**Background**
A small firm builds hydraulic upper bodies for 1/14 scale radio-controlled excavators. It sells complete machines to enthusiasts, and to building-trade schools for demonstrations. It needs a metal crawler undercarriage: two driven tracks under a seat for its slewing ring.

**Goals**
- Carry the 14 kg upper body, also when the machine stands on two diagonally opposite track ends.
- Travel at 0.04 m/s or more on the level, and make a quarter turn on the spot on a floor and on soil.
- Climb a 20 degree ramp, and stay put there with the supply off.
- Look and sound like a full-size crawler, with steps on its sides and no motor or lead in view from the side.
- The owner changes a track, roller or motor with hand tools and without soldering.

**Constraints**
- 300 a year, at a works cost of at most 700 euros.
- At most 440 mm long, 270 mm wide and 7.5 kg; at least 30 mm clear under the centre frame.
- Slewing seat: opening of 68 mm, eight M4 threads on a circle of 83 mm. The upper body's floor turns 20 mm above the seat. Its slip ring, 22 mm in diameter, hangs 19 mm below the seat.
- Supply through the slip ring: two reversible 12 V rails, from controllers with an adjustable current limit and cut-off.
- Use on floors, damp soil, sand and fine gravel, not under water. People lift the machine by its track frames and steps.
- The maker has a general metal shop (turning, milling, sawing, laser cutting, bending, welding, printing). It buys in castings of all kinds, mouldings, pressings, extrusions, springs, circuit boards and coatings.

---

**What the ground asks of the chain**

I allow 6 kg for the undercarriage, so the machine weighs 20 kg, or 196 N. The hard case is not travel but turning on the spot. The tracks lie on the ground over about 236 mm, and I set them 190 mm apart. With a friction of 0.9 the ground resists with 0.9 x 196 x 0.236 / 4 = 10.4 N m. Each chain must then pull 10.4 / 0.19 = 55 N, which is 1.7 N m at a sprocket of 30.5 mm pitch radius. With losses in the chain I expect about 2 N m on soil, still to be tested. The ramp is milder: 196 x sin 20 / 2 = 34 N a side, or 1.0 N m.

So I need about 1 N m for as long as the owner likes and 2 N m for a few seconds. A bought 12 V worm gearmotor is rated at 1.5 N m and gives 3 N m at most. Its pull on the chain is then at most 3 / 0.0305 = 98 N.

**Where the motor hides**

The obvious drive is an inline planetary gearmotor lying across the machine. Even at the full 270 mm width there would be about 170 mm between the shoes, or 85 mm a motor. It might fit, but it would cross the open middle in plain view, and a planetary set can roll back on the ramp. A worm gearmotor lies lengthwise against the track frame, 66 mm from its output shaft to the end of its cap, under a slim milled aluminium housing. Its worm should hold the machine without a brake.

I don't hang the sprocket on the motor's 6 mm shaft. If a stone jams the chain, the track spring can load the sprocket with 521 N (worked below), 9.5 mm from the gearbox's face. That is 5.0 N m, or 230 MPa in the shaft, and all of it would go into a small gearbox. Instead a turned steel tube is screwed to a 3 mm drive plate, and the hub runs on it on two sealed 15 x 24 x 5 bearings. The first lies in the sprocket's plane and takes nearly all the pull. A short shaft and an Oldham slider bring only the torque, and take up 0.4 mm of offset between motor and tube.

The sprocket is laser-cut from C45 and then milled. It has 21 teeth at half the chain's pitch, so a bush sits in every second gap and each tooth works every other turn. One turn lays 10.5 links of 18 mm, or 189 mm. At 16 rpm unloaded that is 0.050 m/s.

**Ninety links**

A moulded rubber belt would be cheap, but it neither looks nor sounds right. Jointed shoes mean 45 links a side and 27,000 a year, and here the cost aim decides. At only 3 euros for a milled link, the chains would take 270 of the 700 euros. I cast shoe, rails and bush in one piece of zinc, which pays for a die at this number. In return the link needs 1 degree of draft and rails that step outward, so that the bush end enters the next link's fork. Only the pin holes are drilled. Headed stainless pins of 2 mm are pressed into the fork and turn in the bush's 2.15 mm bore. One pin a side has a clip instead, so the owner can open the chain.

**Keeping the chain on**

A plain screw adjuster would be simpler than a sprung idler, but a stone between chain and sprocket would find nothing that yields. I put a coil spring behind the idler's yoke. In reverse the idler bears both strands, 2 x 98 = 196 N. A spring weaker than that would give way under power and hand the sprocket a slack chain. Mine has a rate of 31 N/mm and is drawn up by 7.5 mm, which makes 234 N. After 9.2 mm of recoil it reaches (7.5 + 9.2) x 31.2 = 521 N, and the rod's shoulder stops it.

The spring, its seat and a star wheel are drawn up on the rod on the bench, so the preload never depends on the owner. He turns the star wheel with a screwdriver through an oval window in the frame. That screws the rod in the yoke and sets the sag. Thirteen turns of 0.7 mm give 9.1 mm, just over half a pitch, so a worn chain can lose a link and go on.

Nine turned rollers a side, 25 mm apart, share the weight at 11 N each. If one roller carries the whole machine, each 3 mm journal of its axle sees 98 N x 3.65 mm, or about 135 MPa. Ground load presses the die-cast roller blocks up against their plate, so their M2 screws only hold them there. The rollers run on bronze bushes. Two carrier rollers a side overhang from inboard brackets, which is enough for the weight of the upper run. Cast guards with tines keep the rails between the rollers' flanges.

**A frame without tooling**

Cast aluminium frames would need patterns for both hands and then machining of every seat. At 300 a year I prefer laser-cut S235, mostly 1.9 mm, with 3 mm where rollers, spring, motor or slewing ring bear. Tabs and slots place most of the plates for welding. The track frames are bent channels 40 mm wide, with roofs that slope outward. Between them stands an X-shaped box: a deck above, a belly plate below, upright leg walls and a round drum in the middle. With the machine on two diagonal track ends, two of the legs lift 98 N each. Under the idler that load acts 134 mm from the drum, where one leg wall alone would see 98 x 134 / 176 = 75 MPa.

The upper run passes over the carriers at 83 mm, and the upper body's floor turns 20 mm above the seat. With the seat at 67 mm, the floor clears the shoes by almost 4 mm. The deck's sides fall 19 degrees to meet the frames. A ring welded under the deck lengthens the M4 threads to 4.6 mm.

**Leads**

Each gearmotor comes with leads and a plug. The plug passes a slot in the frame wall, which a slit grommet then fills. The leads are laid from below into a slot in the belly plate, and arms on the access cover close it. A small board on that cover carries the sockets and a resettable fuse for each motor (not drawn), and leaves the slip ring its room. A turn on soil draws about 0.6 / 1.5 x 2 = 0.8 A. The controllers must limit at 1.1 A, which is about the gearbox's 3 N m, and cut off a jammed track after 5 s.

**Together and apart**

The centre frame and both track frames are welded, joined in a jig, tapped and painted. Then come gearmotor, housing, shaft, bearing tube and hub. The idler units slide in from the front, the carriers are set on top of the frames and screwed from below, and the rollers go on from below. The board and cover follow, and the chains go on last. To change a motor the owner opens the chain, takes off cap, hub, housing and a roller near the grommet, unplugs the lead behind the access cover, takes the grommet from its slot and undoes four screws. He needs hexagon keys, a screwdriver, circlip pliers and a cable tie for the new lead, but no soldering iron.

**Against the brief**

- Upper body of 14 kg, also on two diagonal track ends: to be load-tested; the sums above for roller axle (135 MPa, drawn bar yields at about 400) and leg wall (75 of 235 MPa) leave room.
- Speed: 0.050 m/s unloaded; to be tested under load.
- Quarter turn: about 2 N m is over the motor's rating but under its 3 N m. Whether the motor's maker allows this short overload is still to be asked; if not, a stronger unit and a larger housing must go in. To be tested on soil.
- Ramp: 1.0 N m against 1.5 N m rated, before losses. Climbing and holding are to be tested.
- Look: met; the motors lie behind the tracks and the leads inside the frame. Sound: to be tested.
- Service with hand tools: met; the motor as above, a track by its clipped pin, a roller, once the chain is open, by its blocks' four screws and those of any guards round them. A carrier also takes a 5.5 mm spanner.
- Length: met, 393 mm with the idler set fully forward. Width: met, 243 mm over the hub caps.
- Mass: estimated at 6 kg; to be weighed.
- Clearance under the centre frame: met, 34.9 mm at the cover's screw heads. The drive housings beside the rear of the tracks hang lower, to 16 mm.
- Slewing seat: met, 68 mm opening and eight M4 on 83 mm. Upper body's floor: met, almost 4 mm above the shoes. Slip ring: met, it ends 4.8 mm above the board. Supply: open until the fuses are on the board's drawing.
- Lifting by the track frames: 49 N a leg, half the diagonal case. Lifting by the steps: to be load-tested.
- Damp soil, sand and gravel: not shown. Rollers, idlers and sprockets are only blackened and the drive housings' vents are open; both need better protection.
- Cost: not costed; a priced parts list must be set against the 700 euros. The one-piece cast links, the sheet frames and the bought gearmotors serve it.

Two more weak spots remain. There is no slip clutch, so an operator who drags the machine along with its arm can overload the locked worm gears. A clutch has to be added, or the firm asked whether it will rule out such use. The rollers have no seals, so in sand their bushes will wear and need changing. Without seals, their life in sand has to be measured before release.

design.py (build123d, millimetres) builds the pieces and their assembly, and ends with product, the parts list, where each made piece names the folder of its shop programs. Its other words: bodies: what moves as one, the first standing still; joins: how the copies of a body hold; joints: a tree, each at 0 in the pose drawn; stops: copies that meet at the end of a range; loops: pins that close a linkage; followers: pushed along until they touch; rolls: how it runs on the floor; springs: their two ends; cables: drawn only; order: each copy with the way it comes from, and how far; show: about six seconds of the product at work; along: threaded on before the wire is fixed; part_of: the larger machine; carries: the load of its use; yearly: how many are made in a year; spec: the ratings, loads, sizes and flows of such a product; drives: what moves each axis; tools: tool points with their payload. Part 1 of 3:

FILE: design.py
"""Crawler undercarriage of a 1/14 model excavator. +x is the idler end, +y the left, and the slewing axis is the origin.

On each side, t is the distance outward from the track's centre plane. Pieces of a side are drawn for the left one, with y = t.
"""
from functools import cache
from math import atan2, cos, degrees, dist, hypot, pi, radians, sin, tan

from build123d import *


LEFT, RIGHT = 1, -1
SIDES = (LEFT, RIGHT)

# Stock and holes
THIN, SHEET, PLATE = 1.52, 1.9, 3.04
CLEAR = {2: 2.4, 2.5: 2.9, 3: 3.4, 4: 4.5}  # clearance holes, ISO 273
THREAD_PITCH = {2: 0.4, 2.5: 0.45, 3: 0.5, 4: 0.7}
DRAFT = 1  # on the die castings
FIT_UP = 0.2  # play a side of a piece that is welded into another
WELD_PLAY = 1  # room that machined pieces keep from welded ones
WING_PLAY = 0.5  # at each end of the deck's wings, between a track frame's flanges
TAB_W, SHORT_TAB_W, TAB_L = 12, 6, 2.5  # tabs that locate the plates for welding
LEAD_IN = 0.3  # chamfer of bores, spigots and shaft ends

# Main layout
GAUGE = 190
AXLE_Z, SPROCKET_X = 39.5, -149.5
ROLLER_Z, ROLLER_STEP, ROLLER_COUNT, ROLLER_MID = 20.5, 25, 9, 3
ROLLER_XS = [ROLLER_MID + ROLLER_STEP * (k - ROLLER_COUNT // 2) for k in range(ROLLER_COUNT)]
GUARD_XS = [ROLLER_XS[2], ROLLER_XS[6]]
CARRIER_XS, CARRIER_Z = (-39, 39), 64.3

# Track link: x runs from the bush to the fork, z from the pin line toward the wheels
PITCH, LINKS = 18, 45
LINK_BEND = (-5, 90)
CHAIN_START = {LEFT: 9.5, RIGHT: 16.5}  # how far the first pin stands along the upper run
SHOE_W, SHOE_GAP, SHOE_IN, SHOE_T, GROUSER_H = 47, 0.4, 3.7, 1.6, 3.2
GROUSERS = ((1.6, 2.7, 1.5), (7.6, 2.4, 1.2), (13.4, 2.4, 1.2))  # place, root, tip
PIN_Z = SHOE_IN + SHOE_T + GROUSER_H
RAIL_H, INNER_RAIL, OUTER_RAIL, JOGGLE = 3.5, (3.5, 5.3), (5.5, 7.4), (4.2, 10.5)
RAIL_ROOT_R, BUSH_D, BUSH_BORE, PIN_D = 0.4, 4.5, 2.15, 2
BORE_X = 0.04  # the bush is drilled so far ahead that the pins' play leaves the chain 0.9 of slack, its working sag
WINDOW_XS, WINDOW_SIZE = (4.7, 10.5), (3, 5.4)
DUMMY_BOLT_Y, DUMMY_BOLT_D, DUMMY_BOLT_H = 5.7, 2, 0.9
LIP_NOTCH, LIP_NOTCH_X = (3.2, 7.9), 15.6
PIN_HEAD_D, PIN_HEAD_H, PIN_L = 3.4, 0.9, 15.2
MASTER_L, MASTER_D, CLIP_GROOVE_D, CLIP_GROOVE_W, CLIP_AT = 16.2, 1.97, 1.5, 0.5, 14.95  # DIN 6799 1.5

# Centre frame
DECK_Z, DECK_KNEE, DECK_END, DECK_FALL, DECK_BEND_R = 67, 52, 78, 19, 6
DECK_UNDER = DECK_Z - PLATE
DECK_WAIST, DECK_ARC_R, DECK_ARC_Y = 65, 93, 48
WELL_D, SEAT_PCD, SEAT_HOLES, SEAT_THREAD = 68, 83, 8, 4  # seat for a slewing ring, 8 x M4 on 83
SEAT_RING_W = 8
DRUM_D, BELLY_Z = 101, 38.5
WALL_Z = BELLY_Z + SHEET
WIRE_WAY_ANGLE, WIRE_WAY_W, WIRE_WAY_TOP = 135, 11, 55.5
LEAD_SLOT_KNEE, LEAD_SLOT_END, COVER_ARM_W = 55, 64.5, 15  # the motors' leads are laid in through the belly
RING_TAB_ANGLE, RING_TAB_L, BELLY_TAB_XS = 60, 1.5, (-20, 90)
LEG_ANGLE, LEG_KNEE, REAR_LEG_X = 29, (73, 51), -74
COVER_D, COVER_PCD, COVER_SCREWS, COVER_THREAD, CLINCH_HOLE = 94, 84, 4, 3, 4.2

# Track frame
FRAME_REAR, FRAME_FRONT, FRAME_HALF = -110, 116.5, 20
SILL_Z, SILL_HALF = 24, 22
FRAME_FOOT, FRAME_EAVE, FRAME_TOP = SILL_Z + PLATE, 48.7, 55
INNER_WALL_Y = GAUGE / 2 - FRAME_HALF
SILL_WINDOW_HALF, SILL_WINDOW_END = 10.5, 10.2
OVAL_X, OVAL_Z, OVAL_SIZE = 64, 39.5, (10, 5.5)
MOTOR_BAY_X, MOTOR_BAY_T, SILL_BAY_T = -79, -15.5, -17.5
WALL_TAB_XS, REAR_TAB_T = (-9.5, 90.5), 10
GROMMET_X, GROMMET_Z, GROMMET_SLOT, GROMMET_BORE, GROMMET_LIP = -57, 45, (10, 6.4), 3.4, 1.2  # the slot passes the motor's plug
FLANGE_HALF, FLANGE_TOP, FLANGE_R = 22.5, 58, 4
EAR_T, EAR_TOP, EAR_SHOULDER_T, EAR_ROOT_T = -36.5, 64, -12, -9  # the shoulder stands inboard of the sagging chain's rails and pins
BULKHEAD_FOOT = 28
STEP_XS, STEP_TOP, STEP_L, STEP_OUT, STEP_H, STEP_BAR, STEP_BACK = (-90, 91), 45, 24, 5.2, 3.6, 2, 1.2
STEP_SCREW_X, STEP_THREAD, STEP_LUG_D, STEP_TEETH, STEP_TOOTH = 14.5, 2, 4.8, 11, 2
STEP_SCREW_Z = STEP_TOP - STEP_LUG_D / 2

# Idler guides
GUIDE_REAR, GUIDE_FRONT = FRAME_FRONT + PLATE, 166
GUIDE_IN, GUIDE_OUT, GUIDE_HALF, GUIDE_EDGE = 12.5, 20, 15.5, 1
RIB_OUT, RIB_Z, RIB_H, RIB_FRONT = FLANGE_HALF, 9.8, 3.6, 160.5
TENON_T, TENON_HALF = 17.8, 8.3
ROOF_HALF, ROOF_FRONT, ROOF_TIP, ROOF_SLOT_X, ROOF_SLOT_HALF, ROOF_SLOT_R = 16, 151, 1.2, 125, 11.5, 9
SKIRT_TOP_T, SKIRT_T, SKIRT_KNEE_Z, SKIRT_FOOT, SKIRT_FRONT, SKIRT_CUTS = 19.5, 12.5, 17, 10.5, 164, (7, 3)

# Idler and tensioner
IDLER_D, IDLER_HALF, IDLER_RIDGE_D, IDLER_RIDGE_HALF = 51, 8, 55, 3
IDLER_RECESS, IDLER_WEB_HALF = (16, 45), 1.5
IDLER_BEARING = (5, 11, 5)  # 685
IDLER_TRAVEL, IDLER_AXLE_L = 9.2, 32
YOKE_IN, YOKE_OUT, YOKE_HALF, YOKE_TIP, YOKE_CROTCH, YOKE_BACK, YOKE_NOSE = 10, 16.5, 6, 8, -28.3, -33.5, -44
YOKE_NOSE_HALF, YOKE_R, SLIDE_PLAY = 6, 3, 0.3
# The rod's turns set the idler from 5.6 ahead to 3.5 back. That is over half a pitch, so a chain worn to the front end of the range goes on with a link less.
ROD_TURNS = (-8, 5)
ROD_D, ROD_THREAD_L, ROD_RELIEF, COLLAR_T, STEM_D, STEM_FLATS = 4, 15.4, (3, 1.1), 2.2, 7, 5
STAR_D, STAR_NOTCHES, STAR_NOTCH, STAR_THREAD, STAR_TAP = 14.6, 8, (1.6, 3.1), 3, 12.2
# 31 N/mm and 234 N as fitted. In reverse the idler bears twice the chain's pull, 196 N at peak torque, so only a stone or a blow moves it.
SPRING_D, SPRING_WIRE, SPRING_COILS, SPRING_FREE, SPRING_FITTED = 17, 2.8, 7, 47.5, 40
SPRING_SEAT_D, SPRING_SEAT_T, SPRING_SPIGOT_D, SPRING_SPIGOT_L = 19, 2, 10.6, 3
SEAT_PILOT_D, SEAT_PILOT_FLATS, SEAT_PILOT_L, SEAT_BORE = 17, 15, 5, 7.2
SPACER_D, SPACER_BORE, SPACER_L = 6.8, 5.1, YOKE_IN - IDLER_HALF - 0.1

# Rollers
AXLE_D, BUSHING_D, BUSHING_L, BUSHING_FLANGE, THRUST = 5, 7, 6, (9, 1), 0.3  # flanged sintered bronze bush 5 x 7 x 6
RECESS_D, RECESS_DEPTH = BUSHING_FLANGE[0] + 0.5, BUSHING_FLANGE[1] - THRUST  # the bush's flange stops in it
RUN_PLAY, SLIP, PRESS, BEARING_PRESS = 0.04, 0.02, 0.03, 0.01  # bearing seats are M7
ROLLER_D, ROLLER_FLANGE_D, ROLLER_TREAD_HALF, ROLLER_HALF = 17, 19.5, 7.8, 9.7
BLOCK_IN, BLOCK_OUT, BLOCK_W, BLOCK_EAR, BLOCK_BOSS_R, BLOCK_SCREW_X, BLOCK_SCREW_T = 10.2, 19, 15, 3.2, 3.3, 5.4, 15
BLOCK_DROP, BLOCK_THREAD = ROLLER_Z - SILL_Z, 2
JOURNAL_D, JOURNAL_END, PEG_D, PEG_L, PEG_HOLE = 3, 17.5, 2.4, 1.5, 2.5
GUARD_IN, GUARD_WALL, GUARD_OUT, GUARD_HALF, GUARD_DEPTH, GUARD_END_DEPTH = 11.4, 1.9, 20, 17, 15.5, 12
GUARD_NOTCH, GUARD_GUSSET_X, GUARD_SCREW_X, GUARD_SCREW_T = (15.6, 7.4), 8.3, 13, 16.5
TINE_IN, TINE_W, TINE_DEPTH = 9.2, 3, 16.5  # between the rollers they keep the rails inside the flanges' edges
CARRIER_D, CARRIER_RIDGE_D, CARRIER_RIDGE_HALF, CARRIER_HALF = 13.5, 15.5, 2.8, 9
CARRIER_HEAD_D, CARRIER_HEAD_H, CARRIER_THREAD = 13, 1.6, 3
BRACKET_IN, BRACKET_T, BRACKET_R, BRACKET_SEAT = 9.5, 6.35, 7, 3
BRACKET_WAIST, BRACKET_FOOT, BRACKET_TOE, BRACKET_BLEND = 15, 21, 0.6, 3
BRACKET_THREAD, BRACKET_TAP, BRACKET_KEY_HOLE, DOWEL_D, DOWEL_L, DOWEL_IN, DOWEL_X = 3, 3.9, 3.2, 2, 6, 4, 5
BRACKET_MID = -BRACKET_IN - BRACKET_T / 2
WASHER_D, WASHER_T = 9, 0.8

# Final drive
TEETH, SPROCKET_T, TIP_D, SEAT_R, FLANK = 21, 4.76, 65.6, 2.4, 22  # hunting teeth: a bush sits in every second gap, and the tips stand level with its top
TIP_RELIEF, TIP_RELIEF_ANGLE = 0.8, 30  # on both sides of each tooth, and its angle to the face
PITCH_R, TIP_RELIEF_R = PITCH / 2 / sin(2 * pi / TEETH), TIP_D / 2 - TIP_RELIEF / tan(radians(TIP_RELIEF_ANGLE))
HUB_FLANGE_D, HUB_PCD, HUB_SCREWS, HUB_THREAD = 48, 42, 10, 2
HUB_D, HUB_END, HUB_FLANGE_OUT, HUB_SPIGOT_D, HUB_MOUTH_D, HUB_LAND_D = 30, 20.8, 4.4, 32, 24.4, 22
CAP_DRUM_D, CAP_SHOULDER, CAP_EDGE_R, CAP_D, CAP_END, CAP_FLANGE_OUT = 35, 22.8, 1.2, 31, 26.5, 6.4
CAP_RIBS, CAP_RIB_W, CAP_RIB_H, CAP_RIB_ANGLE = 4, 1.6, 1.2, 12
CAP_BORE, CAP_LEDGE, CAP_RECESS_D, CAP_WALL = 30.8, 21, 25, 2.2
DRIVE_BEARING, DRIVE_BEARING_TS = (15, 24, 5), (-2.4, 9.4)  # 6802, sealed; the first lies in the sprocket's plane
DRIVE_PLATE_T, DRIVE_R, DRIVE_NECK = -6.5, 23.5, 18.5
GEARBOX_T = DRIVE_PLATE_T - PLATE
TUBE_PILOT_D, TUBE_FLANGE_D, TUBE_FLANGE_OUT, TUBE_SHOULDER_D, TUBE_END = 16, 37, -3.3, 17.4, 17.2
TUBE_BORES, TUBE_STEP, TUBE_PCD, TUBE_SCREWS, TUBE_THREAD, TUBE_SINK_D, HEAD_HOLE = (12.4, 9.6), 8.8, 28, 4, 3, 6.72, 6.2
SHIM_D, SHIM_T, CIRCLIP_GROOVE, CIRCLIP_T = 18, 0.5, (14.3, 1.1), 1  # DIN 471 15
SLEEVE_BORE, SLEEVE_AT, SHIM_AT = 15.08, DRIVE_BEARING_TS[0] + DRIVE_BEARING[2], DRIVE_BEARING_TS[1] + DRIVE_BEARING[2]  # a 19/32 inch drill
SLEEVE_L = DRIVE_BEARING_TS[1] - SLEEVE_AT
SHAFT_HEAD_D, SHAFT_HEAD_TS, SHAFT_D, TONGUE_W, COUPLING_DEPTH, RUN_OUT_D = 11.5, (-6.8, 8.2), 8.5, 4.5, 12.3, 3.4
SLIDER_D, SLIDER_W, SLIDER_H, SLIDER_T, SLIDER_SLOT_L, SLIDER_SLOT_R, SLIDER_PLAY = 29.4, 17, 3, 17.6, 11.2, 1.7, 0.04
GEARBOX_X, GEARBOX_HALF, GEARBOX_W, GEARBOX_BOSS = (-15, 31), 16, 22, 1.5  # worm gearmotor JGY-370
GEARBOX_HOLES, GEARBOX_THREAD = [(x, z) for x in (-9, 24) for z in (-9, 9)], 3
CAN_D, CAN_L, END_CAP_L, OUTPUT_D, OUTPUT_L, OUTPUT_FLAT, OUTPUT_FLAT_L = 24.4, 31, 4, 6, 14.5, 0.5, 12
HOUSING_T, HOUSING_FLOOR, HOUSING_PLAY, HOUSING_R, HOUSING_EDGE = -36.3, 1.7, 0.4, 3.3, 0.8
HOOD_T, HOOD_HALF, HOOD_WALL, HOOD_STEP = MOTOR_BAY_T - WELD_PLAY, 14.5, 1.7, -7.5
HOUSING_SCREW_R, HOUSING_SCREW_ANGLES, HOUSING_THREAD, HOUSING_SINK_D, HOUSING_SINK = 19.6, (85, 182, 275), 2.5, 4.8, 4.7
VENTS, VENT_D = ((-1.5, 5), (-7.5, 11.5), (10.5, 6), (-3.5, -6), (16.5, 11.5)), 3.4

# Junction board
BOARD_X, BOARD_HALF, BOARD_T, BOARD_R = (-6, 26), 20, 1.6, 3
STANDOFF_D, STANDOFF_L = 4.2, 5
BOARD_HOLES = [(x, side * y) for x, y in ((-2, 6), (22, 14)) for side in SIDES]
COVER_Z = BELLY_Z - SHEET
BOARD_Z = COVER_Z + STANDOFF_L
XH_PITCH, MOTOR_SOCKET_X, MOTOR_SOCKET_Y, RING_SOCKET_X = 2.5, 3.2, 15.5, 21  # JST XH, clear of a slip ring of 22 x 19 on the slewing axis
WIRE_D, TIE_W, TIE_T = 1.5, 2.5, 1

BOTTOM = (Align.CENTER, Align.CENTER, Align.MIN)
TOP = (Align.CENTER, Align.CENTER, Align.MAX)


def polar(radius, angle):
    return radius * cos(radians(angle)), radius * sin(radians(angle))


def ring_of(diameter, count, start=0):
    return [polar(diameter / 2, start + 360 * k / count) for k in range(count)]


def span(x0, x1, y0, y1, radius=0):
    """A rectangle between two pairs of limits."""
    with BuildSketch() as sketch:
        with Locations(((x0 + x1) / 2, (y0 + y1) / 2)):
            RectangleRounded(abs(x1 - x0), abs(y1 - y0), radius) if radius else Rectangle(abs(x1 - x0), abs(y1 - y0))
    return sketch.sketch


def outline(*corners):
    """A polygon; a corner (x, y, radius) is rounded."""
    with BuildSketch() as sketch:
        with BuildLine():
            Polyline([c[:2] for c in corners], close=True)
        make_face()
        for x, y, radius in (c for c in corners if len(c) == 3):
            fillet(sketch.vertices().sort_by_distance((x, y, 0))[0], radius)
    face = sketch.face()
    return face if face.normal_at().Z > 0 else -face


def bent_section(points, radius, thickness, side):
    """The section of a bent sheet: one of its faces runs through the points."""
    with BuildSketch() as sketch:
        with BuildLine():
            FilletPolyline(points, radius=radius)
            offset(amount=thickness, side=side, kind=Kind.ARC)
        make_face()
    return sketch.sketch


def turned(*corners):
    """The half section (radius, z) of a turned piece."""
    return Plane.XZ * outline(*corners)


def across(t):
    """A sketch plane with x to the right and z up, at y = t; it extrudes toward -y."""
    return Plane.XZ.offset(-t)


def tab(middle, width, y0, y1, play=0):
    """A tab along x, or with play its slot."""
    return span(middle - width / 2 - play, middle + width / 2 + play, min(y0, y1) - play, max(y0, y1) + play)


def double_d(diameter, flats):
    """A circle with two flats along x."""
    with BuildSketch() as sketch:
        Circle(diameter / 2)
        Rectangle(diameter, flats, mode=Mode.INTERSECT)
    return sketch.sketch


def flat_cuts(diameter, flats, z):
    """What two flats along x take from a round, sketched at a height."""
    return Plane.XY.offset(z) * (span(-diameter, diameter, flats / 2, diameter) + span(-diameter, diameter, -flats / 2, -diameter))


# ---------------------------------------------------------------- centre frame
def deck_under(y):
    return DECK_UNDER - max(y - DECK_KNEE, 0) * tan(radians(DECK_FALL))


DECK_LINE = [(y, deck_under(abs(y))) for y in (-DECK_END, -DECK_KNEE, DECK_KNEE, DECK_END)]
WING_ROOT = DECK_KNEE + 0.4  # in the flat, with the bend's allowance
WING_TIP = WING_ROOT + dist(*DECK_LINE[2:])
WING_SHOULDER = WING_ROOT + (GAUGE / 2 - FLANGE_HALF - DECK_KNEE) / cos(radians(DECK_FALL))


def deck_blank():
    """The deck's outline with its wings laid flat. They go in between the track frames' flanges, and are relieved behind each carrier bracket"""
    arc_x = DECK_WAIST + DECK_ARC_R - (DECK_ARC_R**2 - DECK_ARC_Y**2) ** 0.5
    with BuildSketch() as sketch:
        with BuildLine():
            for way, end in ((1, FRAME_FRONT - WING_PLAY), (-1, FRAME_REAR + WING_PLAY)):
                ThreePointArc((way * arc_x, -DECK_ARC_Y), (way * DECK_WAIST, 0), (way * arc_x, DECK_ARC_Y))
                for side in SIDES:
                    Polyline((way * arc_x, side * DECK_ARC_Y), (end, side * WING_SHOULDER), (end, side * WING_TIP), (0, side * WING_TIP))
        make_face()
        fillet([v for v in sketch.vertices() if abs(abs(v.Y) - DECK_ARC_Y) < 0.01], 30)
        Circle(WELL_D / 2, mode=Mode.SUBTRACT)
        with Locations(*[(x, side * WING_TIP) for x in CARRIER_XS for side in SIDES]):
            Rectangle(BRACKET_FOOT + 2 * WELD_PLAY, 2 * WELD_PLAY, mode=Mode.SUBTRACT)
    return sketch.sketch


@cache
def make_deck():
    with BuildPart() as part:
        extrude(Plane.YZ * bent_section(DECK_LINE, DECK_BEND_R, PLATE, Side.LEFT), FRAME_FRONT, both=True)
        scrap = span(-150, 150, -WING_TIP - 5, WING_TIP + 5) - deck_blank()
        extrude(Plane.XY.offset(DECK_UNDER) * (scrap & span(-150, 150, -DECK_KNEE, DECK_KNEE)), 10, both=True, mode=Mode.SUBTRACT)
        for side in SIDES:
            wing = Pos(0, side * DECK_KNEE, DECK_UNDER) * Rot(-side * DECK_FALL, 0, 0) * Pos(0, -side * WING_ROOT)
            beyond = scrap & span(-150, 150, side * (DECK_KNEE - 1), side * (WING_TIP + 5))
            extrude(wing * beyond, 5, both=True, mode=Mode.SUBTRACT)
        with Locations(*[(x, y, DECK_Z) for x, y in ring_of(SEAT_PCD, SEAT_HOLES)]):
            Hole(SEAT_THREAD / 2)
    return part.part


@cache
def make_seat_ring():  # it lengthens the seat's threads
    with BuildPart() as part:
        Cylinder((SEAT_PCD + SEAT_RING_W) / 2, THIN, align=BOTTOM)
        Hole((SEAT_PCD - SEAT_RING_W) / 2)
        with Locations(*ring_of(SEAT_PCD, SEAT_HOLES)):
            Hole(SEAT_THREAD / 2)
    return part.part


def ring_tabs(inside, play=0):
    """The plan of a ring's two tabs, or with play of their slots in the belly"""
    with BuildSketch() as sketch:
        with Locations(Rot(0, 0, RING_TAB_ANGLE), Rot(0, 0, -RING_TAB_ANGLE)):
            Rectangle(inside, SHORT_TAB_W + 2 * play, align=(Align.MIN, Align.CENTER))
        Circle(inside / 2 + SHEET + play, mode=Mode.INTERSECT)
        Circle(inside / 2 - play, mode=Mode.SUBTRACT)
    return sketch.sketch


def rolled_ring(inside):
    """A ring from the belly to the deck, with a wire way toward each rear leg."""
    with BuildPart() as part:
        Cylinder(inside / 2 + SHEET, DECK_UNDER - WALL_Z, align=BOTTOM)
        Hole(inside / 2)
        with Locations(Rot(0, 0, WIRE_WAY_ANGLE), Rot(0, 0, -WIRE_WAY_ANGLE)):
            with Locations((inside / 2, 0)):
                Box(4 * SHEET, WIRE_WAY_W, WIRE_WAY_TOP - WALL_Z, align=BOTTOM, mode=Mode.SUBTRACT)
        extrude(ring_tabs(inside), RING_TAB_L, dir=(0, 0, -1))
    return part.part


@cache
def make_well_ring():
    return rolled_ring(WELL_D)


@cache
def make_drum():
    return rolled_ring(DRUM_D - 2 * SHEET)


FRONT_LEG = [polar(DRUM_D / 2, LEG_ANGLE), LEG_KNEE, (FRAME_FRONT - 1, INNER_WALL_Y)]  # the walls' inner faces
REAR_LEG = [polar(DRUM_D / 2, 180 - LEG_ANGLE), (REAR_LEG_X, INNER_WALL_Y)]
WALL_H, WALL_END_H = DECK_UNDER - WALL_Z, deck_under(INNER_WALL_Y) - WALL_Z


@cache
def make_front_leg_wall_left():
    reach = dist(*FRONT_LEG[1:])
    way = Vector(*FRONT_LEG[2]) - Vector(*LEG_KNEE)
    with BuildPart() as part:
        extrude(bent_section(FRONT_LEG, 2 * SHEET, SHEET, Side.RIGHT), WALL_H, dir=(0, 0, 1))
        facet = Plane(origin=LEG_KNEE, x_dir=way, z_dir=way.cross(Vector(0, 0, 1)))
        extrude(facet * outline((0, WALL_H), (reach, WALL_END_H), (reach, WALL_H + 1)), 2 * SHEET, both=True, mode=Mode.SUBTRACT)
    return part.part


@cache
def make_front_leg_wall_right():
    return mirror(make_front_leg_wall_left(), Plane.XZ)


def rear_leg_blank():
    reach = dist(*REAR_LEG)
    knee = reach * (LEG_KNEE[1] - REAR_LEG[0][1]) / (INNER_WALL_Y - REAR_LEG[0][1])
    return outline((0, 0), (reach, 0), (reach, WALL_END_H), (knee, WALL_H), (0, WALL_H))


@cache
def make_rear_leg_wall():
    with BuildPart() as part:
        extrude(rear_leg_blank(), SHEET)
    return part.part


def lead_slots(width):
    """A strip along each motor's lead, from the well through the wire ways to the grommet"""
    with BuildSketch() as sketch:
        for side in SIDES:
            points = [Vector(polar(radius, side * WIRE_WAY_ANGLE)) for radius in (WELL_D / 4, LEAD_SLOT_KNEE)] + [Vector(GROMMET_X, side * LEAD_SLOT_END)]
            for start, end in zip(points, points[1:]):
                SlotCenterPoint((start + end) / 2, end, width)
    return sketch.sketch


def belly_blank():
    edge = [(FRONT_LEG[0][0], FRONT_LEG[0][1] - 2.5), (LEG_KNEE[0] + 1.1, LEG_KNEE[1] - 1.5), (FRAME_FRONT, INNER_WALL_Y - 1.6), (FRAME_FRONT, INNER_WALL_Y),
            (REAR_LEG_X - 2.2, INNER_WALL_Y), (REAR_LEG[0][0], REAR_LEG[0][1] - 3.6), (0, 0)]
    with BuildSketch() as sketch:
        add([outline(*edge), *(tab(x, TAB_W, INNER_WALL_Y, INNER_WALL_Y + SHEET) for x in BELLY_TAB_XS)])
        mirror(about=Plane.XZ)
        Circle(DRUM_D / 2)
        Circle(WELL_D / 2, mode=Mode.SUBTRACT)
        for opening in (lead_slots(WIRE_WAY_W), ring_tabs(WELL_D, FIT_UP), ring_tabs(DRUM_D - 2 * SHEET, FIT_UP)):
            add(opening, mode=Mode.SUBTRACT)
    return sketch.sketch


@cache
def make_belly_plate():
    with BuildPart() as part:
        extrude(belly_blank(), SHEET)
        with Locations(*ring_of(COVER_PCD, COVER_SCREWS)):
            Hole(CLINCH_HOLE / 2)
    return part.part


def cover_outline():
    """Its arms close the belly's slots."""
    with BuildSketch() as sketch:
        Circle(COVER_D / 2)
        add(lead_slots(COVER_ARM_W))
    return sketch.sketch


@cache
def make_access_cover():
    with BuildPart() as part:
        extrude(cover_outline(), SHEET)
        with Locations(*ring_of(COVER_PCD, COVER_SCREWS)):
            Hole(CLEAR[COVER_THREAD] / 2)
        with Locations(*BOARD_HOLES):
            Hole(STANDOFF_D / 2)
    return part.part


# ---------------------------------------------------------------- track frame
FRAME_LINE = [(-FRAME_HALF, FRAME_FOOT), (-FRAME_HALF, FRAME_TOP), (0, FRAME_TOP), (FRAME_HALF, FRAME_EAVE), (FRAME_HALF, FRAME_FOOT)]
STEP_HOLES = [x + way * STEP_SCREW_X for x in STEP_XS for way in (-1, 1)]
BRACKET_HOLES = [(x + dx, d) for x in CARRIER_XS for dx, d in ((-DOWEL_X, DOWEL_D + 0.1), (0, CLEAR[BRACKET_THREAD]), (DOWEL_X, DOWEL_D + 0.1))]  # place and diameter


def wall_tabs(play=0):
    """The plan of the tabs under both walls, or with play of their slots in the roller plate."""
    return [tab(x, SHORT_TAB_W, face * (FRAME_HALF - SHEET), face * FRAME_HALF, play) for x in WALL_TAB_XS for face in (1, -1)]


@cache
def make_track_frame_left():
    with BuildPart() as part:
        extrude(Plane.YZ.offset(FRAME_REAR) * bent_section(FRAME_LINE, 2 * SHEET, SHEET, Side.RIGHT), FRAME_FRONT - FRAME_REAR, dir=(1, 0, 0))
        extrude(span(FRAME_REAR, MOTOR_BAY_X, -FRAME_HALF, MOTOR_BAY_T), FRAME_TOP, mode=Mode.SUBTRACT)
        with BuildSketch(across(FRAME_HALF)):
            with Locations((OVAL_X, OVAL_Z)):
                SlotOverall(*OVAL_SIZE)
            with Locations(*[(x, STEP_SCREW_Z) for x in STEP_HOLES]):
                Circle(STEP_THREAD / 2)
        extrude(amount=SHEET, mode=Mode.SUBTRACT)
        with BuildSketch(across(-FRAME_HALF + SHEET)):
            with Locations((GROMMET_X, GROMMET_Z)):
                SlotOverall(*GROMMET_SLOT)
            add([tab(x, TAB_W, BELLY_Z, WALL_Z, FIT_UP) for x in BELLY_TAB_XS])
        extrude(amount=SHEET, mode=Mode.SUBTRACT)
        with BuildSketch(Plane.XY.offset(FRAME_FOOT)):
            add(wall_tabs())
        extrude(amount=-TAB_L)
        for x, diameter in BRACKET_HOLES:
            with Locations((x, BRACKET_MID, FRAME_TOP)):
                Hole(diameter / 2, 2 * SHEET)
    return part.part


@cache
def make_track_frame_right():
    return mirror(make_track_frame_left(), Plane.XZ)


BLOCK_HOLES = [(x + way * BLOCK_SCREW_X, face * BLOCK_SCREW_T) for x in ROLLER_XS for face in (1, -1) for way in (-1, 1)]
GUARD_HOLES = [(x + way * GUARD_SCREW_X, face * GUARD_SCREW_T) for x in GUARD_XS for face in (1, -1) for way in (-1, 1)]

PEG_HOLES = [(x, face * BLOCK_SCREW_T) for x in ROLLER_XS for face in (1, -1)]
KEY_HOLES = [(x, BRACKET_MID) for x in CARRIER_XS]  # a key passes through them to the carrier brackets' screws


def roller_plate_blank():
    """Three windows of three rollers each, and slots for walls and flanges; at the rear it is cut back under the motor."""
    with BuildSketch() as sketch:
        add(outline((FRAME_REAR - PLATE, SILL_BAY_T), (MOTOR_BAY_X, SILL_BAY_T, 0.8), (MOTOR_BAY_X, -SILL_HALF, 1), (GUIDE_REAR, -SILL_HALF), (GUIDE_REAR, SILL_HALF), (FRAME_REAR - PLATE, SILL_HALF)))
        add(wall_tabs(FIT_UP), mode=Mode.SUBTRACT)
        with Locations((FRAME_FRONT + PLATE, 0), (FRAME_REAR - PLATE, REAR_TAB_T)):
            Rectangle(2 * PLATE, TAB_W + 2 * FIT_UP, mode=Mode.SUBTRACT)
        for first, last in zip(ROLLER_XS[::3], ROLLER_XS[2::3]):
            add(span(first - SILL_WINDOW_END, last + SILL_WINDOW_END, -SILL_WINDOW_HALF, SILL_WINDOW_HALF, 1), mode=Mode.SUBTRACT)
    return sketch.sketch


@cache
def make_roller_plate():
    with BuildPart() as part:
        extrude(roller_plate_blank(), PLATE)
        with Locations(*BLOCK_HOLES, *GUARD_HOLES):
            Hole(BLOCK_THREAD / 2)
        with Locations(*PEG_HOLES):
            Hole(PEG_HOLE / 2)
        with Locations(*KEY_HOLES):
            Hole(BRACKET_KEY_HOLE / 2)
    return part.part


@cache
def make_front_flange():
    """Its opening passes the recoil unit and the yoke, and takes the guides' tenons."""
    with BuildPart() as part:
        with BuildSketch():
            add(outline((-FLANGE_HALF, FRAME_FOOT), (FLANGE_HALF, FRAME_FOOT), (FLANGE_HALF, FLANGE_TOP, FLANGE_R), (-FLANGE_HALF, FLANGE_TOP, FLANGE_R)))
            add(tab(0, TAB_W, FRAME_FOOT, FRAME_FOOT - TAB_L))
            with Locations((0, AXLE_Z)):
                Rectangle(2 * TENON_T + FIT_UP, 2 * TENON_HALF + FIT_UP, mode=Mode.SUBTRACT)
                Circle(SPRING_SEAT_D / 2 + 0.4, mode=Mode.SUBTRACT)
        extrude(amount=PLATE)
    return part.part


@cache
def make_rear_flange():
    """The drive plate's tab lies in the notch of its inner edge; the motor and its hood pass under the ear."""
    edge, shoulder, ear_foot = GEARBOX_T + 0.2, FRAME_TOP + 2, AXLE_Z + HOOD_HALF + WELD_PLAY
    with BuildPart() as part:
        with BuildSketch():
            add(outline((edge, FRAME_FOOT), (SILL_HALF, FRAME_FOOT), (SILL_HALF, FRAME_EAVE + 1, FLANGE_R), (0, shoulder), (EAR_ROOT_T, shoulder, 1.5), (EAR_SHOULDER_T, EAR_TOP, FLANGE_R),
                        (EAR_T, EAR_TOP, FLANGE_R), (EAR_T, ear_foot), (MOTOR_BAY_T, ear_foot), (edge, FRAME_EAVE)))
            add(tab(REAR_TAB_T, TAB_W, FRAME_FOOT, FRAME_FOOT - TAB_L))
            with Locations((GEARBOX_T, AXLE_Z)):
                Rectangle(2 * PLATE, TAB_W + FIT_UP, mode=Mode.SUBTRACT)
        extrude(amount=PLATE)
    return part.part


@cache
def make_spring_bulkhead():
    """The star wheel passes through its hole, and the flats keep the spring's seat from turning."""
    half, top = FRAME_HALF - SHEET - FIT_UP, FRAME_TOP - SHEET
    eave = top - half * (FRAME_TOP - FRAME_EAVE) / FRAME_HALF - 0.2
    with BuildPart() as part:
        extrude(outline((-half, BULKHEAD_FOOT), (half, BULKHEAD_FOOT), (half, eave, 2.5), (-0.5, top), (-half, top, 2.5)), PLATE)
        extrude(Pos(0, AXLE_Z) * double_d(SEAT_PILOT_D + 2 * FIT_UP, SEAT_PILOT_FLATS + 2 * FIT_UP), PLATE, mode=Mode.SUBTRACT)
    return part.part


DRIVE_FRONT = FRAME_REAR - PLATE - SPROCKET_X
HOUSING_HOLES = [polar(HOUSING_SCREW_R, a) for a in HOUSING_SCREW_ANGLES]
TUBE_HOLES = ring_of(TUBE_PCD, TUBE_SCREWS)


def flank_angle(front):
    """Where the teardrop's flanks leave its round end."""
    return degrees(atan2(DRIVE_NECK, front) + atan2((front**2 + DRIVE_NECK**2 - DRIVE_R**2) ** 0.5, DRIVE_R))


def teardrop(front):
    """The side outline of drive plate and housing, about the sprocket's axis."""
    touch = flank_angle(front)
    with BuildSketch() as sketch:
        with BuildLine():
            ThreePointArc(polar(DRIVE_R, touch), (-DRIVE_R, 0), polar(DRIVE_R, -touch))
            Polyline(polar(DRIVE_R, -touch), (front, -DRIVE_NECK), (front, DRIVE_NECK), polar(DRIVE_R, touch))
        make_face()
    return sketch.sketch


@cache
def make_drive_plate():
    """Gearmotor and bearing tube bear on its two rolled faces, so they stay in line however it pulls in welding."""
    with BuildPart() as part:
        extrude(teardrop(DRIVE_FRONT), PLATE)
        extrude(span(DRIVE_FRONT, DRIVE_FRONT + TAB_L, -TAB_W / 2, TAB_W / 2), PLATE)
        Hole(TUBE_PILOT_D / 2)
        with Locations(*GEARBOX_HOLES):
            Hole(CLEAR[GEARBOX_THREAD] / 2)
        with Locations(*TUBE_HOLES):
            Hole(TUBE_THREAD / 2)
        with Locations(*HOUSING_HOLES):
            Hole(HOUSING_THREAD / 2)
    return part.part


GROOVE_HALF, GROOVE_T, GROOVE_FLARE = YOKE_HALF + SLIDE_PLAY, YOKE_OUT + SLIDE_PLAY, 0.6


@cache
def make_idler_guide():
    """x as in the product, y up from the idler's axis, z = t."""
    with BuildPart() as part:
        extrude(Plane.XY.offset(GUIDE_IN) * span(GUIDE_REAR, GUIDE_FRONT, -GUIDE_HALF, GUIDE_HALF), GUIDE_OUT - GUIDE_IN)
        chamfer(part.edges().group_by(Axis.Z)[-1].sort_by(Axis.X)[1:], GUIDE_EDGE)
        with BuildSketch(Plane.XY.offset(GUIDE_OUT)):
            for way in (1, -1):
                add(span(GUIDE_REAR, RIB_FRONT, way * (RIB_Z - RIB_H / 2), way * (RIB_Z + RIB_H / 2)))
        extrude(amount=RIB_OUT - GUIDE_OUT)
        extrude(Plane.XY.offset(GUIDE_IN) * span(GUIDE_REAR - TAB_L, GUIDE_REAR, -TENON_HALF, TENON_HALF), TENON_T - GUIDE_IN)
        flank = [(GUIDE_REAR - TAB_L, GROOVE_HALF), (GUIDE_FRONT - GROOVE_FLARE, GROOVE_HALF), (GUIDE_FRONT, GROOVE_HALF + GROOVE_FLARE)]
        extrude(outline(*flank, *[(x, -y) for x, y in reversed(flank)]), GROOVE_T, mode=Mode.SUBTRACT)
    return part.part


def roof_blank():
    half = [(GUIDE_REAR, ROOF_HALF), (ROOF_FRONT, ROOF_HALF, 2), (ROOF_FRONT, ROOF_SLOT_HALF, 2), (ROOF_SLOT_X, ROOF_SLOT_HALF, ROOF_SLOT_R)]
    return outline(*half, *[(c[0], -c[1], *c[2:]) for c in reversed(half)])


@cache
def make_guide_roof():
    """It falls from the flange to its tips."""
    with BuildPart() as part:
        extrude(roof_blank(), PLATE)
        extrude(across(0) * outline((GUIDE_REAR, PLATE), (ROOF_FRONT, ROOF_TIP), (ROOF_FRONT, PLATE)), ROOF_HALF, both=True, mode=Mode.SUBTRACT)
    return part.part


SKIRT_LINE = [(SKIRT_T, SKIRT_FOOT), (SKIRT_T, SKIRT_KNEE_Z), (SKIRT_TOP_T, AXLE_Z - GUIDE_HALF - THIN * 0.75)]
SKIRT_RISE = SKIRT_KNEE_Z - SKIRT_FOOT - 2


@cache
def make_idler_skirt_left():
    with BuildPart() as part:
        extrude(Plane.YZ.offset(GUIDE_REAR) * bent_section(SKIRT_LINE, THIN, THIN, Side.LEFT), SKIRT_FRONT - GUIDE_REAR, dir=(1, 0, 0))
        for x, cut in ((GUIDE_REAR, SKIRT_CUTS[0]), (SKIRT_FRONT, -SKIRT_CUTS[1])):
            extrude(across(SKIRT_T) * outline((x, SKIRT_FOOT), (x + cut, SKIRT_FOOT), (x, SKIRT_FOOT + SKIRT_RISE)), 2 * THIN, both=True, mode=Mode.SUBTRACT)
    return part.part


@cache
def make_idler_skirt_right():
    return mirror(make_idler_skirt_left(), Plane.XZ)


def tapped(size, depth):
    """The room of a blind tapped hole from z = 0 down, with its drilled run-out."""
    core, bottom = (size - THREAD_PITCH[size]) / 2, depth + 3 * THREAD_PITCH[size]
    return turned((0, 0), (size / 2, 0), (size / 2, -depth), (core, -depth), (core, -bottom), (0, -bottom - 0.6 * core))


def tap_hole(place, size, depth):
    """The solid of a blind tapped hole, to be cut from a part; it runs against the place's z."""
    return place * Solid.revolve(tapped(size, depth), 360, Axis.Z)


BRACKET_DROP = FRAME_TOP - CARRIER_Z
DOWEL_DEPTH = DOWEL_IN + 1


def bracket_outline():
    """A round crown on a foot that flares out."""
    toe = BRACKET_DROP + BRACKET_TOE
    half = [(BRACKET_R, 0), (BRACKET_WAIST / 2, toe + 0.8, BRACKET_BLEND), (BRACKET_FOOT / 2, toe), (BRACKET_FOOT / 2, BRACKET_DROP)]
    with BuildSketch() as sketch:
        Circle(BRACKET_R)
        add(outline(*half, *[(-c[0], *c[1:]) for c in reversed(half)]))
    return sketch.sketch


@cache
def make_carrier_bracket():
    """About the carrier's axis, y up; the face toward the roller is z = 0. Two dowels and a screw from inside the frame hold it"""
    foot = Pos(0, BRACKET_DROP, -BRACKET_T / 2) * Rot(90, 0, 0)
    with BuildPart() as part:
        extrude(bracket_outline(), -BRACKET_T)
        CounterBoreHole(CLEAR[CARRIER_THREAD] / 2, AXLE_D / 2, BRACKET_SEAT)
        chamfer(part.faces().sort_by(Axis.Z)[-1].inner_wires()[0].edges(), LEAD_IN)
        add(tap_hole(foot, BRACKET_THREAD, BRACKET_TAP), mode=Mode.SUBTRACT)
        with Locations(foot * Pos(-DOWEL_X, 0), foot * Pos(DOWEL_X, 0)):
            Hole(DOWEL_D / 2, DOWEL_DEPTH)
    return part.part


def step_casting():
    """x along the frame, y up from its screws, z out from the wall."""
    top = STEP_LUG_D / 2
    with BuildPart() as part:
        extrude(span(-STEP_L / 2, STEP_L / 2, top - STEP_H, top), STEP_OUT)
        with BuildSketch():
            with Locations((-STEP_SCREW_X, 0), (STEP_SCREW_X, 0)):
                Circle(STEP_LUG_D / 2)
            add(span(-STEP_SCREW_X, STEP_SCREW_X, top - STEP_H, top))
        extrude(amount=STEP_BAR)
        extrude(Plane.XY.offset(STEP_BACK) * span(STEP_BAR - STEP_L / 2, STEP_L / 2 - STEP_BAR, -top, top), STEP_OUT - STEP_BACK - STEP_BAR, mode=Mode.SUBTRACT)
        with BuildSketch(Plane.XY.offset(STEP_OUT - STEP_BAR)):
            with Locations((0, top)):
                with GridLocations(STEP_TOOTH, 1, STEP_TEETH - 1, 1):
                    RegularPolygon(0.7, 4)
        extrude(amount=STEP_BAR, mode=Mode.SUBTRACT)
    return part.part


@cache
def make_step():
    with BuildPart() as part:
        add(step_casting())
        with Locations((-STEP_SCREW_X, 0), (STEP_SCREW_X, 0)):
            Hole(CLEAR[STEP_THREAD] / 2)
    return part.part


# ---------------------------------------------------------------- rollers
def bush_seat(end):
    """From the bore out to a roller's end face, by the recess for the bush's flange."""
    floor = end - RECESS_DEPTH
    return [(BUSHING_D / 2, floor - LEAD_IN), (BUSHING_D / 2 + LEAD_IN, floor), (RECESS_D / 2, floor), (RECESS_D / 2, end)]


def roller_section():
    half = [*bush_seat(ROLLER_HALF), (ROLLER_FLANGE_D / 2 - LEAD_IN, ROLLER_HALF), (ROLLER_FLANGE_D / 2, ROLLER_HALF - LEAD_IN),
            (ROLLER_FLANGE_D / 2, ROLLER_TREAD_HALF + 0.4), (ROLLER_D / 2, ROLLER_TREAD_HALF)]
    return half + [(r, -z) for r, z in reversed(half)]


@cache
def make_bottom_roller():
    with BuildPart() as part:
        revolve(turned(*roller_section()))
    return part.part


def roller_axle_section():
    """One block is pressed on; the other slips on, so that it turns to sit flat and comes off for new bushes."""
    def half(journal, body=(AXLE_D - RUN_PLAY) / 2):
        return [(0, JOURNAL_END), (journal - LEAD_IN, JOURNAL_END), (journal, JOURNAL_END - LEAD_IN), (journal, BLOCK_IN), (body - 0.2, BLOCK_IN), (body, BLOCK_IN - 0.2)]

    return half((JOURNAL_D + PRESS) / 2) + [(r, -z) for r, z in reversed(half((JOURNAL_D - PRESS) / 2))]


@cache
def make_roller_axle():
    with BuildPart() as part:
        revolve(turned(*roller_axle_section()))
    return part.part


def block_casting():
    """It hangs under z = 0, with y = t; its peg stands in the roller plate."""
    with BuildPart() as part:
        extrude(span(-BLOCK_W / 2, BLOCK_W / 2, BLOCK_IN, BLOCK_OUT), BLOCK_DROP - BLOCK_BOSS_R - 1, taper=DRAFT)
        with BuildSketch(across(BLOCK_OUT)):
            add(span(-BLOCK_W, BLOCK_W, -BLOCK_EAR, 0))
            with Locations((0, BLOCK_DROP)):
                Circle(BLOCK_BOSS_R)
        extrude(amount=BLOCK_OUT - BLOCK_IN, mode=Mode.INTERSECT)
        with Locations((-BLOCK_SCREW_X, BLOCK_SCREW_T), (BLOCK_SCREW_X, BLOCK_SCREW_T)):
            Hole(CLEAR[BLOCK_THREAD] / 2)
        with Locations((0, BLOCK_SCREW_T)):
            Cylinder(PEG_D / 2, PEG_L, align=BOTTOM)
        chamfer(part.edges().sort_by(Axis.Z)[-1], LEAD_IN)
    return part.part


@cache
def make_roller_block():
    with BuildPart() as part:
        add(block_casting())
        with Locations(Pos(0, BLOCK_IN, BLOCK_DROP) * Rot(90, 0, 0)):
            CounterSinkHole(JOURNAL_D / 2, JOURNAL_D / 2 + LEAD_IN, counter_sink_angle=90)
    return part.part


def guard_notch():
    """The room for the roller block in the guard's wall."""
    width, depth = GUARD_NOTCH
    lean = depth * tan(radians(DRAFT))
    return across(GUARD_IN + GUARD_WALL) * outline((-width / 2, 0), (lean - width / 2, -depth, 1), (width / 2 - lean, -depth, 1), (width / 2, 0))


@cache
def make_chain_guard():
    """It hangs under z = 0 round a roller block, with y = t."""
    back = GUARD_IN + GUARD_WALL
    with BuildPart() as part:
        with BuildSketch():
            add(span(-GUARD_HALF, GUARD_HALF, GUARD_IN, back))
            for way in (1, -1):
                add(span(way * GUARD_GUSSET_X, way * (GUARD_GUSSET_X + GUARD_WALL), GUARD_IN, GUARD_OUT))
        extrude(amount=-GUARD_DEPTH - 1, taper=DRAFT)
        for way in (1, -1):
            extrude(span(way * GUARD_GUSSET_X, way * GUARD_HALF, GUARD_IN, GUARD_OUT), -BLOCK_EAR, taper=DRAFT)
        with BuildSketch(across(GUARD_OUT)):
            with BuildLine():
                Polyline((-GUARD_HALF, -GUARD_END_DEPTH), (-GUARD_HALF, 0), (GUARD_HALF, 0), (GUARD_HALF, -GUARD_END_DEPTH))
                ThreePointArc((GUARD_HALF, -GUARD_END_DEPTH), (0, -GUARD_DEPTH), (-GUARD_HALF, -GUARD_END_DEPTH))
            make_face()
        extrude(amount=GUARD_OUT - GUARD_IN, mode=Mode.INTERSECT)
        slope = outline((GUARD_OUT, -BLOCK_EAR - 0.3), (back, -GUARD_END_DEPTH - 2), (back, -GUARD_DEPTH), (GUARD_OUT, -GUARD_DEPTH))
        extrude(Plane.YZ * slope, GUARD_HALF, both=True, mode=Mode.SUBTRACT)
        extrude(guard_notch(), GUARD_WALL, mode=Mode.SUBTRACT)
        root, ramp = TINE_W / 2 + GUARD_IN - TINE_IN, GUARD_IN + 0.8
        for x in (-ROLLER_STEP / 2, ROLLER_STEP / 2):
            tine = outline((x - TINE_W / 2, TINE_IN), (x + TINE_W / 2, TINE_IN), (x + root, GUARD_IN), (x + root, ramp), (x - root, ramp), (x - root, GUARD_IN))
            extrude(tine, -TINE_DEPTH, taper=DRAFT)
        with Locations((-GUARD_SCREW_X, GUARD_SCREW_T), (GUARD_SCREW_X, GUARD_SCREW_T)):
            Hole(CLEAR[BLOCK_THREAD] / 2)
    return part.part


def carrier_section():
    half = [*bush_seat(CARRIER_HALF), (CARRIER_D / 2 - LEAD_IN, CARRIER_HALF), (CARRIER_D / 2, CARRIER_HALF - LEAD_IN),
            (CARRIER_D / 2, CARRIER_RIDGE_HALF + 0.4), (CARRIER_RIDGE_D / 2, CARRIER_RIDGE_HALF)]
    return half + [(r, -z) for r, z in reversed(half)]


@cache
def make_carrier_roller():
    with BuildPart() as part:
        revolve(turned(*carrier_section()))
    return part.part


CARRIER_AXLE_END, CARRIER_TAP = -BRACKET_IN - BRACKET_SEAT, 6.5


def carrier_axle_section():
    body, head, out = (AXLE_D - RUN_PLAY) / 2, CARRIER_HEAD_D / 2, BRACKET_IN + CARRIER_HEAD_H
    return [(0, out), (head - LEAD_IN, out), (head, out - LEAD_IN), (head, BRACKET_IN), (body, BRACKET_IN), (body, CARRIER_AXLE_END + LEAD_IN), (body - LEAD_IN, CARRIER_AXLE_END), (0, CARRIER_AXLE_END)]


@cache
def make_carrier_axle():
    with BuildPart() as part:
        revolve(turned(*carrier_axle_section()))
        add(tap_hole(Pos(0, 0, CARRIER_AXLE_END) * Rot(180, 0, 0), CARRIER_THREAD, CARRIER_TAP), mode=Mode.SUBTRACT)
    return part.part


# ---------------------------------------------------------------- idler and tensioner
IDLER_LAND = IDLER_HALF - IDLER_BEARING[2]


def idler_section():
    seat = (IDLER_BEARING[1] - BEARING_PRESS) / 2
    half = [(seat - 1, IDLER_LAND), (seat, IDLER_LAND), (seat, IDLER_HALF - LEAD_IN), (seat + LEAD_IN, IDLER_HALF), (IDLER_D / 2 - 0.4, IDLER_HALF), (IDLER_D / 2, IDLER_HALF - 0.4),
            (IDLER_D / 2, IDLER_RIDGE_HALF + 0.2), (IDLER_RIDGE_D / 2, IDLER_RIDGE_HALF - 0.4)]
    return half + [(r, -z) for r, z in reversed(half)]


@cache
def make_idler():
    with BuildPart() as part:
        revolve(turned(*idler_section()))
        with BuildSketch(Plane.XY.offset(IDLER_WEB_HALF), Plane.XY.offset(-IDLER_HALF)):
            Circle(IDLER_RECESS[1] / 2)
            Circle(IDLER_RECESS[0] / 2, mode=Mode.SUBTRACT)
        extrude(amount=IDLER_HALF - IDLER_WEB_HALF, mode=Mode.SUBTRACT)
    return part.part

def yoke_outline():
    half = [(YOKE_NOSE, YOKE_NOSE_HALF), (YOKE_BACK, YOKE_NOSE_HALF, YOKE_R), (YOKE_BACK, YOKE_OUT, 1), (YOKE_TIP, YOKE_OUT), (YOKE_TIP, YOKE_IN), (YOKE_CROTCH, YOKE_IN, YOKE_R)]
    return outline(*half, *[(c[0], -c[1], *c[2:]) for c in reversed(half)])


@cache
def make_yoke():
    """About the idler's axis; only the tips of its arms show."""
    with BuildPart() as part:
        extrude(yoke_outline(), YOKE_HALF, both=True)
        with Locations(Pos(0, YOKE_OUT, 0) * Rot(-90, 0, 0)):
            CounterSinkHole(IDLER_BEARING[0] / 2, IDLER_BEARING[0] / 2 + LEAD_IN, counter_sink_angle=90)
        with Locations(Pos(YOKE_NOSE, 0, 0) * Rot(0, -90, 0)):
            Hole(ROD_D / 2)
    return part.part


def sleeve(bore, outside, length):
    with BuildPart() as part:
        Cylinder(outside / 2, length, align=BOTTOM)
        Hole(bore / 2)
    return part.part


@cache
def make_idler_spacer():
    return sleeve(SPACER_BORE, SPACER_D, SPACER_L)


@cache
def make_idler_sleeve():  # between the bearings' inner rings
    return sleeve(SPACER_BORE, SPACER_D, 2 * IDLER_LAND)


# Along the rod, from the collar's face that the spring bears on
ROD_STOP = IDLER_TRAVEL + SPRING_SPIGOT_L - SPRING_FITTED
STAR_BACK = -SPRING_FITTED - SPRING_SEAT_T - SEAT_PILOT_L - PLATE
STEM_FLATS_L = PLATE + 0.3


def rod_section():
    """Thread, collar, the shank that guides the spring and ends the recoil, and the stem that slides in the seat."""
    thread, (neck, relief), tip = ROD_D / 2, ROD_RELIEF, COLLAR_T + ROD_THREAD_L
    collar, shank, stem = SPRING_D / 2, SPRING_SPIGOT_D / 2, STEM_D / 2
    return [(0, tip), (thread - 0.5, tip), (thread, tip - 0.5), (thread, COLLAR_T + relief), (neck / 2, COLLAR_T + relief), (neck / 2, COLLAR_T), (collar, COLLAR_T), (collar, 0),
            (shank, 0), (shank, ROD_STOP + LEAD_IN), (shank - LEAD_IN, ROD_STOP), (stem, ROD_STOP), (stem, STAR_BACK + LEAD_IN), (stem - LEAD_IN, STAR_BACK), (0, STAR_BACK)]


@cache
def make_tension_rod():
    with BuildPart() as part:
        revolve(turned(*rod_section()))
        extrude(flat_cuts(STEM_D, STEM_FLATS, STAR_BACK), STEM_FLATS_L, mode=Mode.SUBTRACT)
        add(tap_hole(Pos(0, 0, STAR_BACK) * Rot(180, 0, 0), STAR_THREAD, STAR_TAP), mode=Mode.SUBTRACT)
    return part.part


def spring_seat_section():
    """The spring bears on z = 0; the pilot behind the rim stands in the bulkhead."""
    bore, spigot, rim, pilot, back = SEAT_BORE / 2, SPRING_SPIGOT_D / 2, SPRING_SEAT_D / 2, SEAT_PILOT_D / 2, -SPRING_SEAT_T - SEAT_PILOT_L
    return [(bore, back), (pilot - LEAD_IN, back), (pilot, back + LEAD_IN), (pilot, -SPRING_SEAT_T), (rim, -SPRING_SEAT_T), (rim, 0), (spigot, 0), (spigot, SPRING_SPIGOT_L), (bore, SPRING_SPIGOT_L)]


@cache
def make_spring_seat():
    with BuildPart() as part:
        revolve(turned(*spring_seat_section()))
        extrude(flat_cuts(SEAT_PILOT_D, SEAT_PILOT_FLATS, -SPRING_SEAT_T), -SEAT_PILOT_L, mode=Mode.SUBTRACT)
    return part.part


@cache
def make_star_wheel():
    """A screwdriver turns it notch by notch through the oval window, and it turns the rod by its flats."""
    depth, width = STAR_NOTCH
    with BuildPart() as part:
        with BuildSketch():
            Circle(STAR_D / 2)
            with PolarLocations(STAR_D / 2, STAR_NOTCHES, 180 / STAR_NOTCHES):
                Rectangle(2 * depth, width, mode=Mode.SUBTRACT)
            add(double_d(STEM_D + FIT_UP, STEM_FLATS + FIT_UP), mode=Mode.SUBTRACT)
        extrude(amount=PLATE)
    return part.part


# ---------------------------------------------------------------- final drive
def tooth_gap():
    """A seat for the bush on the pitch circle, on +x, with straight flanks."""
    x, y = PITCH_R - SEAT_R * sin(radians(FLANK)), SEAT_R * cos(radians(FLANK))
    dx, dy = polar(5, FLANK)
    with BuildSketch() as sketch:
        with BuildLine():
            ThreePointArc((x, y), (PITCH_R - SEAT_R, 0), (x, -y))
            Polyline((x, -y), (x + dx, -y - dy), (x + dx, y + dy), (x, y))
        make_face()
    return sketch.sketch


def sprocket_outline():
    with BuildSketch() as sketch:
        Circle(TIP_D / 2)
        with PolarLocations(0, TEETH):
            add(tooth_gap(), mode=Mode.SUBTRACT)
    return sketch.sketch


HUB_HOLES = ring_of(HUB_PCD, HUB_SCREWS)


@cache
def make_sprocket():
    """The teeth taper to their tips, so that they find the gap between the rails when a turn drags the chain aside."""
    face, tip = SPROCKET_T / 2, TIP_D / 2
    with BuildPart() as part:
        extrude(sprocket_outline(), face, both=True)
        for way in (1, -1):
            revolve(turned((TIP_RELIEF_R, way * face), (tip, way * face), (tip, way * (face - TIP_RELIEF))), mode=Mode.SUBTRACT)
        with Locations((0, 0, face)):
            CounterSinkHole(HUB_SPIGOT_D / 2, HUB_SPIGOT_D / 2 + LEAD_IN, counter_sink_angle=90)
        with Locations(*HUB_HOLES):
            Hole(HUB_THREAD / 2)
    return part.part


def tube_section():
    """The hub's bearings slip on its journal (g6), between the shoulder and the circlip."""
    journal, pilot, flange, shoulder = (DRIVE_BEARING[0] - BEARING_PRESS) / 2, (TUBE_PILOT_D - PRESS) / 2, TUBE_FLANGE_D / 2, TUBE_SHOULDER_D / 2
    (wide, narrow), (groove_d, groove_w), groove, back = TUBE_BORES, CIRCLIP_GROOVE, SHIM_AT + SHIM_T, DRIVE_PLATE_T - TAB_L
    return [(narrow / 2, TUBE_END), (journal - LEAD_IN, TUBE_END), (journal, TUBE_END - LEAD_IN), (journal, groove + groove_w), (groove_d / 2, groove + groove_w), (groove_d / 2, groove), (journal, groove),
            (journal, DRIVE_BEARING_TS[0]), (shoulder, DRIVE_BEARING_TS[0]), (shoulder, TUBE_FLANGE_OUT), (flange, TUBE_FLANGE_OUT), (flange, DRIVE_PLATE_T),
            (pilot, DRIVE_PLATE_T), (pilot, back + LEAD_IN), (pilot - LEAD_IN, back), (wide / 2, back), (wide / 2, TUBE_STEP), (narrow / 2, TUBE_STEP)]


@cache
def make_bearing_tube():
    """Screwed to the drive plate after welding and painting; two of the gearmotor's screws lie in holes of its flange."""
    with BuildPart() as part:
        revolve(turned(*tube_section()))
        with Locations(*GEARBOX_HOLES[:2]):
            Hole(HEAD_HOLE / 2)
        with Locations(*[(x, y, TUBE_FLANGE_OUT) for x, y in TUBE_HOLES]):
            CounterSinkHole(CLEAR[TUBE_THREAD] / 2, TUBE_SINK_D / 2, 2 * PLATE, counter_sink_angle=90)
    return part.part


def hub_section():
    """The bearings' outer rings are pressed in against the land."""
    face, drum, flange, spigot, seat = SPROCKET_T / 2, HUB_D / 2, HUB_FLANGE_D / 2, (HUB_SPIGOT_D - 0.05) / 2, (DRIVE_BEARING[1] - BEARING_PRESS) / 2
    (back, outer), land, mouth = DRIVE_BEARING_TS, HUB_LAND_D / 2, HUB_MOUTH_D / 2
    return [(drum - LEAD_IN, HUB_END), (drum, HUB_END - LEAD_IN), (drum, HUB_FLANGE_OUT), (flange, HUB_FLANGE_OUT), (flange, face), (spigot, face), (spigot, back + LEAD_IN), (spigot - LEAD_IN, back),
            (seat + LEAD_IN, back), (seat, back + LEAD_IN), (seat, SLEEVE_AT), (land, SLEEVE_AT),
            (land, outer), (seat, outer), (seat, SHIM_AT), (mouth, SHIM_AT + 0.5), (mouth, HUB_END)]


@cache
def make_hub():
    """The coupling's slider lies in the slot across its end"""
    with BuildPart() as part:
        revolve(turned(*hub_section()))
        with Locations(*HUB_HOLES):
            Hole(CLEAR[HUB_THREAD] / 2)
        with Locations((0, 0, SLIDER_T)):
            Box(HUB_D, SLIDER_W + 2 * SLIDER_PLAY, HUB_END - SLIDER_T, align=BOTTOM, mode=Mode.SUBTRACT)
    return part.part


@cache
def make_hub_sleeve():  # between the bearings' inner rings
    return sleeve(SLEEVE_BORE, TUBE_SHOULDER_D, SLEEVE_L)


def cap_room():
    """The inside of the cap; its ledge keeps the slider in."""
    ceiling = CAP_END - CAP_WALL
    return [(0, HUB_FLANGE_OUT), (CAP_BORE / 2, HUB_FLANGE_OUT), (CAP_BORE / 2, CAP_LEDGE, 0.5), (CAP_RECESS_D / 2, CAP_LEDGE), (CAP_RECESS_D / 2, ceiling, 1), (0, ceiling)]
